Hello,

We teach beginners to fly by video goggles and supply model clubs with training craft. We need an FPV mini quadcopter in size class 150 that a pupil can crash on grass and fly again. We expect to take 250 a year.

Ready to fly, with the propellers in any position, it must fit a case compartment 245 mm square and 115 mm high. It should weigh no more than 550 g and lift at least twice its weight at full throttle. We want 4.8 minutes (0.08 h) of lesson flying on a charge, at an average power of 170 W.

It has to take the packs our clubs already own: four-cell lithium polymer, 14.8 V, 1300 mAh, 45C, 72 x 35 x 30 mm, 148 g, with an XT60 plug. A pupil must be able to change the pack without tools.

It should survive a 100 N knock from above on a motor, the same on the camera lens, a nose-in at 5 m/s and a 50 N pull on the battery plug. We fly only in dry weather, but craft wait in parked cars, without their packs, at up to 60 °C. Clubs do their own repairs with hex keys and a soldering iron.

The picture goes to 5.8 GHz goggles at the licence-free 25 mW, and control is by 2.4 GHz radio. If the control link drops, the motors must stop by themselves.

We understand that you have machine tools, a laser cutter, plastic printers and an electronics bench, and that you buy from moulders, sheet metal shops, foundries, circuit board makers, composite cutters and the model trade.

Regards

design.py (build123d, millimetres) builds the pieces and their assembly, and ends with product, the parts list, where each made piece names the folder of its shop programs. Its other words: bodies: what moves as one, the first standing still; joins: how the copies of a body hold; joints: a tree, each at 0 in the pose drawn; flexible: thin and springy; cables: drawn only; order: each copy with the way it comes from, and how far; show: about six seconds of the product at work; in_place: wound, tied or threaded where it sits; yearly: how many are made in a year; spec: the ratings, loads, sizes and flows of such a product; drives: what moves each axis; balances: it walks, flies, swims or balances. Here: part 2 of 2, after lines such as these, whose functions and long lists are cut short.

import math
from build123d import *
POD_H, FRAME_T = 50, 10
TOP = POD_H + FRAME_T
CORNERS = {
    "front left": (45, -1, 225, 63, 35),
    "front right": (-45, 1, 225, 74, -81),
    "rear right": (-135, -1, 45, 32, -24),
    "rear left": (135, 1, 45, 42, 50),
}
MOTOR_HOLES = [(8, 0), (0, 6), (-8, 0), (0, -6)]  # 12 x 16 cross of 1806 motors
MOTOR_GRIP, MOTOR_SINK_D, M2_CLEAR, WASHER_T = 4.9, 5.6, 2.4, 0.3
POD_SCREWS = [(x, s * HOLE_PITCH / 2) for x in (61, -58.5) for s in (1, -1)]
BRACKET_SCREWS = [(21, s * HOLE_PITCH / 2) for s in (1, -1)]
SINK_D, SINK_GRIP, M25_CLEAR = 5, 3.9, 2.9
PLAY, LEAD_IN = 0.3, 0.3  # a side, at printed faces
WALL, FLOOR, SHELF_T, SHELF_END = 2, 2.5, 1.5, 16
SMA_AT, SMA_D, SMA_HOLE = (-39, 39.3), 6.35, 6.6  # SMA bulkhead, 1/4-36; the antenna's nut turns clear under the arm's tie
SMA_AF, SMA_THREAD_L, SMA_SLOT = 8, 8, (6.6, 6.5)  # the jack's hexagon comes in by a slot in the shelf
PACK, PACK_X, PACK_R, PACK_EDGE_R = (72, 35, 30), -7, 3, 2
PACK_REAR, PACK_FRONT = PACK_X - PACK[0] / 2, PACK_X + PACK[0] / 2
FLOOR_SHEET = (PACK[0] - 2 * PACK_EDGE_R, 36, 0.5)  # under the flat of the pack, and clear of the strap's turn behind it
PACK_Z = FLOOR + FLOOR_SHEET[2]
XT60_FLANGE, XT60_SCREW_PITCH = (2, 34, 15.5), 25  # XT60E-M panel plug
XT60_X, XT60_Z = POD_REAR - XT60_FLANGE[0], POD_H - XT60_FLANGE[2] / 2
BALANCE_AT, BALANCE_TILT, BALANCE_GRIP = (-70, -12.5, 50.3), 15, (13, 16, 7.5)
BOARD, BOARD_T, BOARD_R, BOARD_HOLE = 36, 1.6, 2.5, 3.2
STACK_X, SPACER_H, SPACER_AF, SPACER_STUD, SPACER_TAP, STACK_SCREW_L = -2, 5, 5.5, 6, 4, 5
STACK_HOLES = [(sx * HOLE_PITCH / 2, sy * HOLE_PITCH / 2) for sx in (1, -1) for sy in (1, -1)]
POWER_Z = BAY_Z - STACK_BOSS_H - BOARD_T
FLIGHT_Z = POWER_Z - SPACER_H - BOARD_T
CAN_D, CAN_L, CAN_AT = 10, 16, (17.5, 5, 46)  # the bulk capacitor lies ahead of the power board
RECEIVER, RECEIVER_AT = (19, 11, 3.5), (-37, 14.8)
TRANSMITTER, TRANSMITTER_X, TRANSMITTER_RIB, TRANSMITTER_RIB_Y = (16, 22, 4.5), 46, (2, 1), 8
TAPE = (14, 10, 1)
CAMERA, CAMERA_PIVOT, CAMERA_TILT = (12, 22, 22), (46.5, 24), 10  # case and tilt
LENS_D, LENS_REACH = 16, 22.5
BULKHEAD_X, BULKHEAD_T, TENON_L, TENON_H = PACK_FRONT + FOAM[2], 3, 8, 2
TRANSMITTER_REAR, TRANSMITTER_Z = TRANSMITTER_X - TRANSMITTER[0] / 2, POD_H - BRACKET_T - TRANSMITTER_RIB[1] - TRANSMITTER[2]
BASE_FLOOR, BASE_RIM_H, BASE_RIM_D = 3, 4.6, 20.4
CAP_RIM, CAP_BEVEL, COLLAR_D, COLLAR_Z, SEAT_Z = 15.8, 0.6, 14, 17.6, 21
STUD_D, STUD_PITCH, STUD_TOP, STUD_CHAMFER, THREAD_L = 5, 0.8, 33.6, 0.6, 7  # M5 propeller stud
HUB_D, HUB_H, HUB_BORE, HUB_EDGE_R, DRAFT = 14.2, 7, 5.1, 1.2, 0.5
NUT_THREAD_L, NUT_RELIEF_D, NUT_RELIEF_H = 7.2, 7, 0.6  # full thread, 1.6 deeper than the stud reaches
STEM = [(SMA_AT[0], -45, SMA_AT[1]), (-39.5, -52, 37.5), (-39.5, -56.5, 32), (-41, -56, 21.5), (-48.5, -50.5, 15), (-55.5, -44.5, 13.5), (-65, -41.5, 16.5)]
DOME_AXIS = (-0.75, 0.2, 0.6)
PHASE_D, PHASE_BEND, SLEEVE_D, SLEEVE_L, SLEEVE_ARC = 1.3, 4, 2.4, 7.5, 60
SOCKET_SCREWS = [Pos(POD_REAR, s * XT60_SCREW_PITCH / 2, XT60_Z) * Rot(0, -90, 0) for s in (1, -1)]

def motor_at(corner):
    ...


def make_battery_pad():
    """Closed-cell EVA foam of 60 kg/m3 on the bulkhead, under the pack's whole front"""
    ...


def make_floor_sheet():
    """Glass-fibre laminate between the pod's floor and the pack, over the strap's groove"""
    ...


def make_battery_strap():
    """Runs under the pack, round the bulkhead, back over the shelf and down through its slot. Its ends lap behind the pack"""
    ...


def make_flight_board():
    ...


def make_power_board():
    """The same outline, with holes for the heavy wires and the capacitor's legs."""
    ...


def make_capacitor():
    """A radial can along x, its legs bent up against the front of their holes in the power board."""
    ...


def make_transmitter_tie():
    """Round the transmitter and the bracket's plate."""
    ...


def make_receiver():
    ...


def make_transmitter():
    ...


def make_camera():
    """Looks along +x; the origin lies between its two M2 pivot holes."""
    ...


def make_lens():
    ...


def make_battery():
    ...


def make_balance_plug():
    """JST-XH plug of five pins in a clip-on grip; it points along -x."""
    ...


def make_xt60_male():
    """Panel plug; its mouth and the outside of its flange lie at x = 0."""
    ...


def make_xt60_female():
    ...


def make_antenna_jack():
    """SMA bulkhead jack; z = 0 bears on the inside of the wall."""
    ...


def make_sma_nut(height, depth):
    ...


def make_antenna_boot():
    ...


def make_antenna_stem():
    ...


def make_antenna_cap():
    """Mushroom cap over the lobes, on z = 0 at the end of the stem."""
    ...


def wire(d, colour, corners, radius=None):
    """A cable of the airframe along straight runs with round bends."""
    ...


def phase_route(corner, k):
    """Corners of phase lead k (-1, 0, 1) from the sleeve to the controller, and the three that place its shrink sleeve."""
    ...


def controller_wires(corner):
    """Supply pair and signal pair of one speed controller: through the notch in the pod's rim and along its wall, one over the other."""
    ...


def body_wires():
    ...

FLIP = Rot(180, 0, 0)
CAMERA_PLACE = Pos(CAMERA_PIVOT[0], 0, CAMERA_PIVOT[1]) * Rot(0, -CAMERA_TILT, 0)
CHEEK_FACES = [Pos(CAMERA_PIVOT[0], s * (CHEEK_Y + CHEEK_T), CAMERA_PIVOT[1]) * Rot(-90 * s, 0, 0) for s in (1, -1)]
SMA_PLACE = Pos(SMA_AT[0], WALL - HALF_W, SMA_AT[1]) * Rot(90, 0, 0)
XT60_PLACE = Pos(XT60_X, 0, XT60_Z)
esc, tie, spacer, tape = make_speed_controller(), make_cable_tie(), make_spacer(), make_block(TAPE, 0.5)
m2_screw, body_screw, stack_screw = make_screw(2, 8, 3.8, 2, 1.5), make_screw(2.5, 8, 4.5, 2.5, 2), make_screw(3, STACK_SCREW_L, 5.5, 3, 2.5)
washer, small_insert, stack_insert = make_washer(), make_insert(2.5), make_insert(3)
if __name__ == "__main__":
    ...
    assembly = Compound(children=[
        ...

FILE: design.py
        *[Pos(STACK_X + x, y, POWER_Z + BOARD_T) * FLIP * stack_insert for x, y in STACK_HOLES],  # Stack insert
        *[Pos(STACK_X + x, y, FLIGHT_Z + BOARD_T) * spacer for x, y in STACK_HOLES],  # Board spacer
        Pos(STACK_X, 0, POWER_Z) * make_power_board(),  # Power board-1
        Pos(*CAN_AT) * make_capacitor(),  # Capacitor-1
        Pos(STACK_X, 0, FLIGHT_Z) * make_flight_board(),  # Flight board-1
        *[Pos(STACK_X + x, y, FLIGHT_Z) * FLIP * stack_screw for x, y in STACK_HOLES],  # Stack screw
        Pos(*RECEIVER_AT, POD_H - TAPE[2]) * tape,  # Foam tape-1
        Pos(*RECEIVER_AT, POD_H - TAPE[2] - RECEIVER[2]) * make_receiver(),  # Radio receiver-1
        Pos(TRANSMITTER_X, 0, TRANSMITTER_Z) * make_transmitter(),  # Video transmitter-1
        Location() * make_transmitter_tie(),  # Transmitter tie-1
        CAMERA_PLACE * make_camera(),  # Camera-1
        CAMERA_PLACE * make_lens(),  # Camera lens-1
        *[p * washer for p in CHEEK_FACES],  # Camera washer
        *[p * Pos(0, 0, WASHER_T) * m2_screw for p in CHEEK_FACES],  # Camera screw
        *[Pos(x, y, POD_H) * small_insert for x, y in POD_SCREWS + BRACKET_SCREWS],  # Body insert
        *[Pos(x, y, POD_H + SINK_GRIP) * body_screw for x, y in POD_SCREWS + BRACKET_SCREWS],  # Body screw with nylon patch
        *[p * small_insert for p in SOCKET_SCREWS],  # Socket insert
        *[p * Pos(0, 0, XT60_FLANGE[0]) * body_screw for p in SOCKET_SCREWS],  # Socket screw with nylon patch
        Pos(PACK_X, 0, FLOOR) * make_floor_sheet(),  # Floor sheet-1
        Pos(PACK_FRONT, 0, PACK_Z + PACK[2] / 2) * Rot(0, 90, 0) * make_battery_pad(),  # Battery pad-1
        Location() * make_battery_strap(),  # Battery strap-1
        Location() * make_battery(),  # Battery-1
        Pos(*BALANCE_AT) * Rot(0, BALANCE_TILT, 0) * make_balance_plug(),  # Balance plug-1
        XT60_PLACE * make_xt60_male(),  # Power socket-1
        XT60_PLACE * make_xt60_female(),  # Battery plug-1
        SMA_PLACE * make_antenna_jack(),  # Antenna jack-1
        SMA_PLACE * Pos(0, 0, WALL) * make_sma_nut(1.6, 1.6),  # Jack nut-1
        SMA_PLACE * Pos(0, 0, WALL + 2.5) * make_sma_nut(6, 3.5),  # Antenna plug-1
        SMA_PLACE * Pos(0, 0, WALL + 8.5) * make_antenna_boot(),  # Antenna boot-1
        Location() * make_antenna_stem(),  # Antenna stem-1
        Plane(STEM[-1], z_dir=DOME_AXIS).location * make_antenna_cap(),  # Antenna cap-1
    ])


def copies(name, first, last=None):
    return [f"{name}-{n}" for n in range(first, (last or first) + 1)]


def thread(male, d, pitch, start, end):
    return {"male": male, "d": d, "pitch": pitch, "from": start, "to": end}


def rotor_copies(i):
    """Names of the copies of rotor i (0 to 3), by their part in it."""
    hand, turn, pair = ("LH", "RH")[i % 2], ("CW", "CCW")[i % 2], i // 2 + 1
    return {"cap": f"Bell cap {hand}-{pair}", "nut": f"Bullet nut {hand}-{pair}", "propeller": f"Propeller {turn}-{pair}",
            "ring": f"Rotor ring-{i + 1}", "shaft": f"Motor shaft-{i + 1}"}


def put(names, way, travel):
    return {"put": [names] if isinstance(names, str) else names, "from": list(way), "travel": travel}


ABOVE, BELOW, AHEAD, BEHIND, RIGHT, LEFT = (0, 0, 1), (0, 0, -1), (1, 0, 0), (-1, 0, 0), (0, -1, 0), (0, 1, 0)


def motor_steps(i):
    """One motor is set on its pad and screwed on from below."""
    r, n = rotor_copies(i), i + 1
    lead = f"{('Inboard', 'Side')[i % 2]} motor lead-{i // 2 + 1}"
    return [put([f"Motor base-{n}", f"Stator-{n}", f"Stator winding-{n}", lead, r["cap"], r["ring"], r["shaft"]], ABOVE, 10),
            put(copies("Motor washer", 4 * i + 1, 4 * n), BELOW, 8),
            put(copies("Motor screw with nylon patch", 4 * i + 1, 4 * n), BELOW, 15)]


MOTOR = "brushless outrunner motor 1806, 2300 KV, 14.8 V 12 A, balanced, M5 stud (sold in left- and right-hand pairs)"
BATTERY = "LiPo battery 4S 14.8 V 1.3 Ah 45C with XT60 and balance leads"
ANTENNA = "5.8 GHz circularly polarised antenna with SMA plug"
FPV_CAMERA = "FPV camera 600 TVL, 22 mm case, M12 lens, 5 V 0.1 A"
SMA_PITCH = 0.706
STUD_THREAD = [thread(True, STUD_D, STUD_PITCH, [0, 0, STUD_TOP], [0, 0, STUD_TOP - THREAD_L])]
NUT_THREAD = [thread(False, STUD_D, STUD_PITCH, [0, 0, NUT_RELIEF_H], [0, 0, NUT_THREAD_L])]
ALUMINIUM = {"material": "aluminium 7075-T6", "finish": "black anodised"}
YELLOW = "#f5d80a plastic"

product = {
    "name": "FPV mini quadcopter",
    "yearly": 250,
    "pieces": {
        "Frame": {"folder": "frame", "material": "PETG", "finish": YELLOW},
        "Pod": {"folder": "pod", "material": "PETG", "finish": "#b9bdc9 plastic"},
        "Camera bracket": {"folder": "camera_bracket", "material": "PETG", "finish": "#b9bdc9 plastic"},
        "Power board": {"folder": "power_board", "material": "FR4", "finish": "black plastic"},
        "Flight board": {"folder": "flight_board", "material": "FR4", "finish": "green plastic"},
        "Battery pad": {"folder": "battery_pad", "material": "foam", "finish": "black rubber"},
        "Floor sheet": {"folder": "floor_sheet", "material": "FR4", "finish": "#c8cc8e plastic"},
        "Motor base": {"bought": MOTOR, **ALUMINIUM, "grams": 3.7, "threads": [thread(False, 2, 0.4, [x, y, 0], [x, y, BASE_FLOOR]) for x, y in MOTOR_HOLES]},
        "Stator": {"bought": MOTOR, "material": "electrical steel M270-35A", "finish": "dark green paint", "grams": 4.2},
        "Stator winding": {"bought": MOTOR, "material": "copper", "finish": "copper", "grams": 3},
        "Inboard motor lead": {"bought": MOTOR, "finish": "black rubber", "grams": 0.4},
        "Side motor lead": {"bought": MOTOR, "finish": "black rubber", "grams": 0.4},
        "Bell cap LH": {"bought": MOTOR, **ALUMINIUM, "grams": 4.2, "threads": STUD_THREAD},
        "Bell cap RH": {"bought": MOTOR, **ALUMINIUM, "grams": 4.2, "threads": STUD_THREAD},
        "Rotor ring": {"bought": MOTOR, "material": "mild steel S235", "finish": "blackened steel", "grams": 7.7},
        "Motor shaft": {"bought": MOTOR, "material": "stainless steel 420", "finish": "stainless steel", "grams": 0.6},
        "Bullet nut LH": {"bought": "bullet propeller nut M5, left-hand", **ALUMINIUM, "grams": 1.1, "threads": NUT_THREAD},
        "Bullet nut RH": {"bought": "bullet propeller nut M5, right-hand", **ALUMINIUM, "grams": 1.1, "threads": NUT_THREAD},
        "Propeller CW": {"bought": "three-blade propeller 4 inch, blunt tips, 5 mm bore, clockwise", "material": "PA6-GF30", "finish": YELLOW, "grams": 4.3},
        "Propeller CCW": {"bought": "three-blade propeller 4 inch, blunt tips, 5 mm bore, anticlockwise", "material": "PA6-GF30", "finish": YELLOW, "grams": 4.3},
        # The screws are locked by a dry nylon patch, since liquid thread lock cracks PETG. Motor screws take 0.08 N m: 13 MPa under the washer.
        "Motor washer": {"bought": "ISO7089 M2"},
        "Motor screw with nylon patch": {"bought": "ISO4762 M2x8"},
        "Camera washer": {"bought": "ISO7089 M2"},
        "Camera screw": {"bought": "ISO4762 M2x8"},
        "Body screw with nylon patch": {"bought": "ISO4762 M2.5x8"},
        "Body insert": {"bought": "INSERT M2.5x4"},
        "Socket screw with nylon patch": {"bought": "ISO4762 M2.5x8"},
        "Socket insert": {"bought": "INSERT M2.5x4"},
        "Stack insert": {"bought": "INSERT M3x4"},
        "Board spacer": {"bought": "nylon hexagon standoff M3 x 5 + 6, male and female", "material": "PA6", "finish": "black plastic", "grams": 0.15,
                         "threads": [thread(False, 3, 0.5, [0, 0, 0], [0, 0, SPACER_TAP]), thread(True, 3, 0.5, [0, 0, SPACER_H], [0, 0, SPACER_H + SPACER_STUD])]},
        "Stack screw": {"bought": "nylon socket screw M3 x 5", "material": "PA6", "finish": "black plastic", "grams": 0.1,
                        "threads": [thread(True, 3, 0.5, [0, 0, 0], [0, 0, -STACK_SCREW_L])]},
        "Speed controller": {"bought": "brushless speed controller 20 A, 2-4S, sensorless, with current sensing and limit (set to 12 A), in shrink sleeve",
                             "finish": "black plastic", "grams": 5.5},
        "Capacitor": {"bought": "low-ESR aluminium electrolytic capacitor 470 uF 35 V 105 C, 10 x 16", "finish": "black plastic", "grams": 2},
        "Cable tie": {"bought": "cable tie 2.5 x 100", "material": "PA6", "finish": "black plastic", "grams": 0.2, "flexible": True},
        "Transmitter tie": {"bought": "cable tie 2.5 x 100", "material": "PA6", "finish": "black plastic", "grams": 0.2, "flexible": True},
        "Battery strap": {"bought": "hook-and-loop battery strap 16 x 250", "material": "fabric", "finish": "black rubber", "grams": 3, "flexible": True},
        "Shrink sleeve": {"bought": "heat-shrink sleeve 3.2 x 11", "finish": YELLOW, "grams": 0.05, "flexible": True},
        "Foam tape": {"bought": "double-sided foam tape 14 x 10 x 1", "material": "foam", "finish": "white plastic", "grams": 0.05},
        "Radio receiver": {"bought": "2.4 GHz radio receiver, two-way serial port, with failsafe, 5 V 0.03 A", "finish": "blue plastic", "grams": 2},
        "Video transmitter": {"bought": "5.8 GHz video transmitter 25 mW, 7-24 V 1.5 W, 5 V camera output", "finish": "steel", "grams": 5},
        "Camera": {"bought": FPV_CAMERA, "finish": "black plastic", "grams": 11,
                   "threads": [thread(False, 2, 0.4, [0, s * CAMERA[1] / 2, 0], [0, s * (CAMERA[1] / 2 - 4.5), 0]) for s in (1, -1)]},
        "Camera lens": {"bought": FPV_CAMERA, "material": "glass", "finish": "#1b2030 plastic", "grams": 0.06},  # coated glass
        "Battery": {"bought": BATTERY, "finish": "white plastic", "grams": 148},
        "Balance plug": {"bought": "JST-XH plug, five pins, in a clip-on grip", "finish": "white plastic", "grams": 1.8},
        "Battery plug": {"bought": "XT60 female plug 60 A", "finish": "yellow plastic", "grams": 3.5},
        "Power socket": {"bought": "XT60E-M male panel plug 60 A, flanged", "finish": "yellow plastic", "grams": 5},
        "Antenna jack": {"bought": "SMA bulkhead jack on a coaxial pigtail", "material": "brass C360", "finish": "brass", "grams": 2.5,
                         "threads": [thread(True, SMA_D, SMA_PITCH, [0, 0, 0], [0, 0, SMA_THREAD_L])]},
        "Jack nut": {"bought": "SMA panel nut 1/4-36", "material": "brass C360", "finish": "brass", "grams": 0.3,
                     "threads": [thread(False, SMA_D, SMA_PITCH, [0, 0, 0], [0, 0, 1.6])]},
        "Antenna plug": {"bought": ANTENNA, "material": "brass C360", "finish": "brass", "grams": 2,
                         "threads": [thread(False, SMA_D, SMA_PITCH, [0, 0, 0], [0, 0, 3.5])]},
        "Antenna boot": {"bought": ANTENNA, "finish": "black rubber", "grams": 0.6},
        "Antenna stem": {"bought": ANTENNA, "finish": "#e03a40 plastic", "grams": 3},
        "Antenna cap": {"bought": ANTENNA, "finish": "black plastic", "grams": 4.5},
    },
    "bodies": {"airframe": ["Frame-1"], **{f"{c} rotor": list(rotor_copies(i).values()) for i, c in enumerate(CORNERS)}},
    "joins": [
        *[[f"Cable tie-{n}", name, "tie"] for n in range(1, 5) for name in (f"Speed controller-{n}", "Frame-1")],
        *[["Transmitter tie-1", name, "tie"] for name in ("Video transmitter-1", "Camera bracket-1")],
        *[["Battery strap-1", name, "tie"] for name in ("Battery-1", "Camera bracket-1")],
        # The knurled inserts are melted in with a hot tip
        *[[name, "Frame-1", "press"] for name in copies("Stack insert", 1, 4)],
        *[[name, "Pod-1", "press"] for name in copies("Body insert", 1, 4) + copies("Socket insert", 1, 2)],
        *[[name, "Camera bracket-1", "press"] for name in copies("Body insert", 5, 6)],
        ["Foam tape-1", "Frame-1", "glue"], ["Radio receiver-1", "Foam tape-1", "glue"],
        ["Capacitor-1", "Power board-1", "solder"], ["Capacitor-1", "Frame-1", "glue"],
        ["Battery pad-1", "Camera bracket-1", "glue"], ["Camera lens-1", "Camera-1", "glue"],
        ["Floor sheet-1", "Pod-1", "glue"],
        ["Battery plug-1", "Power socket-1", "press"],  # held by its slit spring pins, and pulled by hand
    ],
    "joints": [{"name": c, "type": "hinge", "on": "airframe", "moves": f"{c} rotor", "at": [*motor_at(c), TOP], "axis": [0, 0, 1]} for c in CORNERS],
    # 2300 KV gives 4.15 mN m an ampere: 7 A rated, 12 A peak, and 25,000 rpm at 12 A on 14.8 V, which it reaches in fast flight.
    # In still air the propeller would draw 15 to 18 A at full throttle, so each controller holds its motor to 12 A: 21,000 rpm and 4.5 N.
    "drives": [{"joint": c, "by": [f"Stator-{i + 1}", f"Rotor ring-{i + 1}"], "rated": 0.03, "peak": 0.05, "speed": 150000} for i, c in enumerate(CORNERS)],
    "balances": True,
    # Rails: 14.8 V, 49 A peak (four limits of 12 A, and 1 A): battery, XT60, 14 AWG pair, power board with its 470 uF capacitor.
    #        There a 20 A fuse guards each controller's pair, and a 2 A fuse the converter and the transmitter.
    #        5 V, 0.3 A: step-down converter on the power board, three-wire link to the flight board, for its buzzer and the receiver.
    #        3.3 V, 0.06 A: regulator on the flight board, for processor and gyroscope.
    #        5 V, 0.1 A: from the video transmitter to the camera.
    # Each motor: three 22 AWG phase leads from its 20 A controller, which has a 20 AWG pair from the power board and a signal pair
    # from the flight board. Receiver: four-wire lead to the flight board's serial port. Transmitter: 14.8 V pair from the power
    # board, video and supply lead to the camera, coax to the antenna jack. Stop: radio disarm and failsafe, then the XT60 is pulled.
    # Each lead has a JST-SH plug of its own pin count, so that none can be swapped: transmitter two, link three, receiver four.
    # The pack has no cut-off of its own: the flight board reads its voltage over the link and sounds the buzzer under 3.5 V a cell.
    "cables": [*[wire(PHASE_D, "black", phase_route(c, k)[0], PHASE_BEND) for c in CORNERS for k in (-1, 0, 1)],
               *[w for c in CORNERS for w in controller_wires(c)], *body_wires()],
    "order": [
        {"put": ["Frame-1"]},
        put(copies("Stack insert", 1, 4), BELOW, 10),
        *[step for i in range(4) for step in motor_steps(i)],
        put(copies("Speed controller", 1, 4), BELOW, 10),
        {"put": copies("Cable tie", 1, 4), "in_place": "tied"},
        {"put": copies("Shrink sleeve", 1, 12), "in_place": "threaded"},
        put("Power board-1", BELOW, 10),
        put(copies("Board spacer", 1, 4), BELOW, 12),
        put("Capacitor-1", BELOW, 15),
        put("Flight board-1", BELOW, 10),
        put(copies("Stack screw", 1, 4), BELOW, 10),
        put("Power socket-1", BELOW, 15),  # it hangs on its leads until the pod is on
        put("Foam tape-1", BELOW, 15),
        put("Radio receiver-1", BELOW, 15),
        # Camera, transmitter and antenna jack go into the open pod and are wired there.
        {"group": "bracket", "steps": [{"put": ["Camera bracket-1"]}, put(copies("Body insert", 5, 6), ABOVE, 8), put("Battery pad-1", BEHIND, 15),
                                       put("Video transmitter-1", AHEAD, 20), {"put": ["Transmitter tie-1"], "in_place": "tied"},
                                       put(["Camera-1", "Camera lens-1"], AHEAD, 20),
                                       *[put(f"Camera {part}-{n}", side, 12) for n, side in ((1, LEFT), (2, RIGHT)) for part in ("washer", "screw")]]},
        {"group": "pod", "steps": [{"put": ["Pod-1"]}, put(copies("Body insert", 1, 4), ABOVE, 8), put(copies("Socket insert", 1, 2), BEHIND, 8),
                                   {"put": ["Floor sheet-1"], "path": [[0, 0, 5], [-100, 0, 0]]},
                                   {"put": ["Antenna jack-1"], "path": [[0, SMA_THREAD_L + PLAY, 0], [0, 0, 15]]}, put("Jack nut-1", RIGHT, 10),
                                   {"put": ["@bracket"], "path": [[0, 0, TENON_H + FLOOR_SHEET[2] + PLAY], [-12, 0, 0], [0, 0, 50]]}]},
        put("@pod", BELOW, 20),
        put(copies("Body screw with nylon patch", 1, 6), ABOVE, 18),
        put(copies("Socket screw with nylon patch", 1, 2), BEHIND, 12),
        put(["Antenna plug-1", "Antenna boot-1", "Antenna stem-1", "Antenna cap-1"], RIGHT, 8),
        put("Battery-1", BEHIND, 100),
        {"put": ["Battery strap-1"], "in_place": "tied"},  # it is threaded while the pod is open, and closed now
        # Both plugs come on the pack's leads
        put("Balance plug-1", BEHIND, 15),
        put("Battery plug-1", BEHIND, 30),
        put([rotor_copies(i)["propeller"] for i in range(4)], ABOVE, 18),
        put([rotor_copies(i)["nut"] for i in range(4)], ABOVE, 10),
    ],
    "show": [{"move": {c: v[1] * 360 * n for (c, v), n in zip(CORNERS.items(), turns)}, "seconds": 1.5, "steady": True}
             for turns in ((1, 1, 1, 1), (4, 4, 4, 4), (6, 6, 8, 8), (8, 10, 10, 12))],
    # The mass is an estimate.
    # Loads: full thrust on each propeller, a knock on a motor and on the lens, the pack in a nose-in at 5 m/s, and the pull on the battery plug.
    "spec": {"grams": 480, "volts": 14.8, "watts": 170, "run_hours": 0.08,
             "loads": [*[{"on": rotor_copies(i)["propeller"], "newtons": 4.5, "way": list(ABOVE), "at": [*motor_at(c), TOP + SEAT_Z + HUB_H]} for i, c in enumerate(CORNERS)],
                       {"on": "Motor base-1", "newtons": 100, "way": list(BELOW), "at": [*motor_at("front left"), TOP]},
                       {"on": "Camera-1", "newtons": 100, "way": list(BEHIND), "at": list((CAMERA_PLACE * Pos(LENS_REACH, 0, 0)).position)},
                       {"on": "Battery pad-1", "newtons": 185, "way": list(AHEAD), "at": [PACK_FRONT, 0, PACK_Z + PACK[2] / 2]},
                       {"on": "Power socket-1", "newtons": 50, "way": list(BEHIND), "at": [XT60_X, 0, XT60_Z]}]},
}
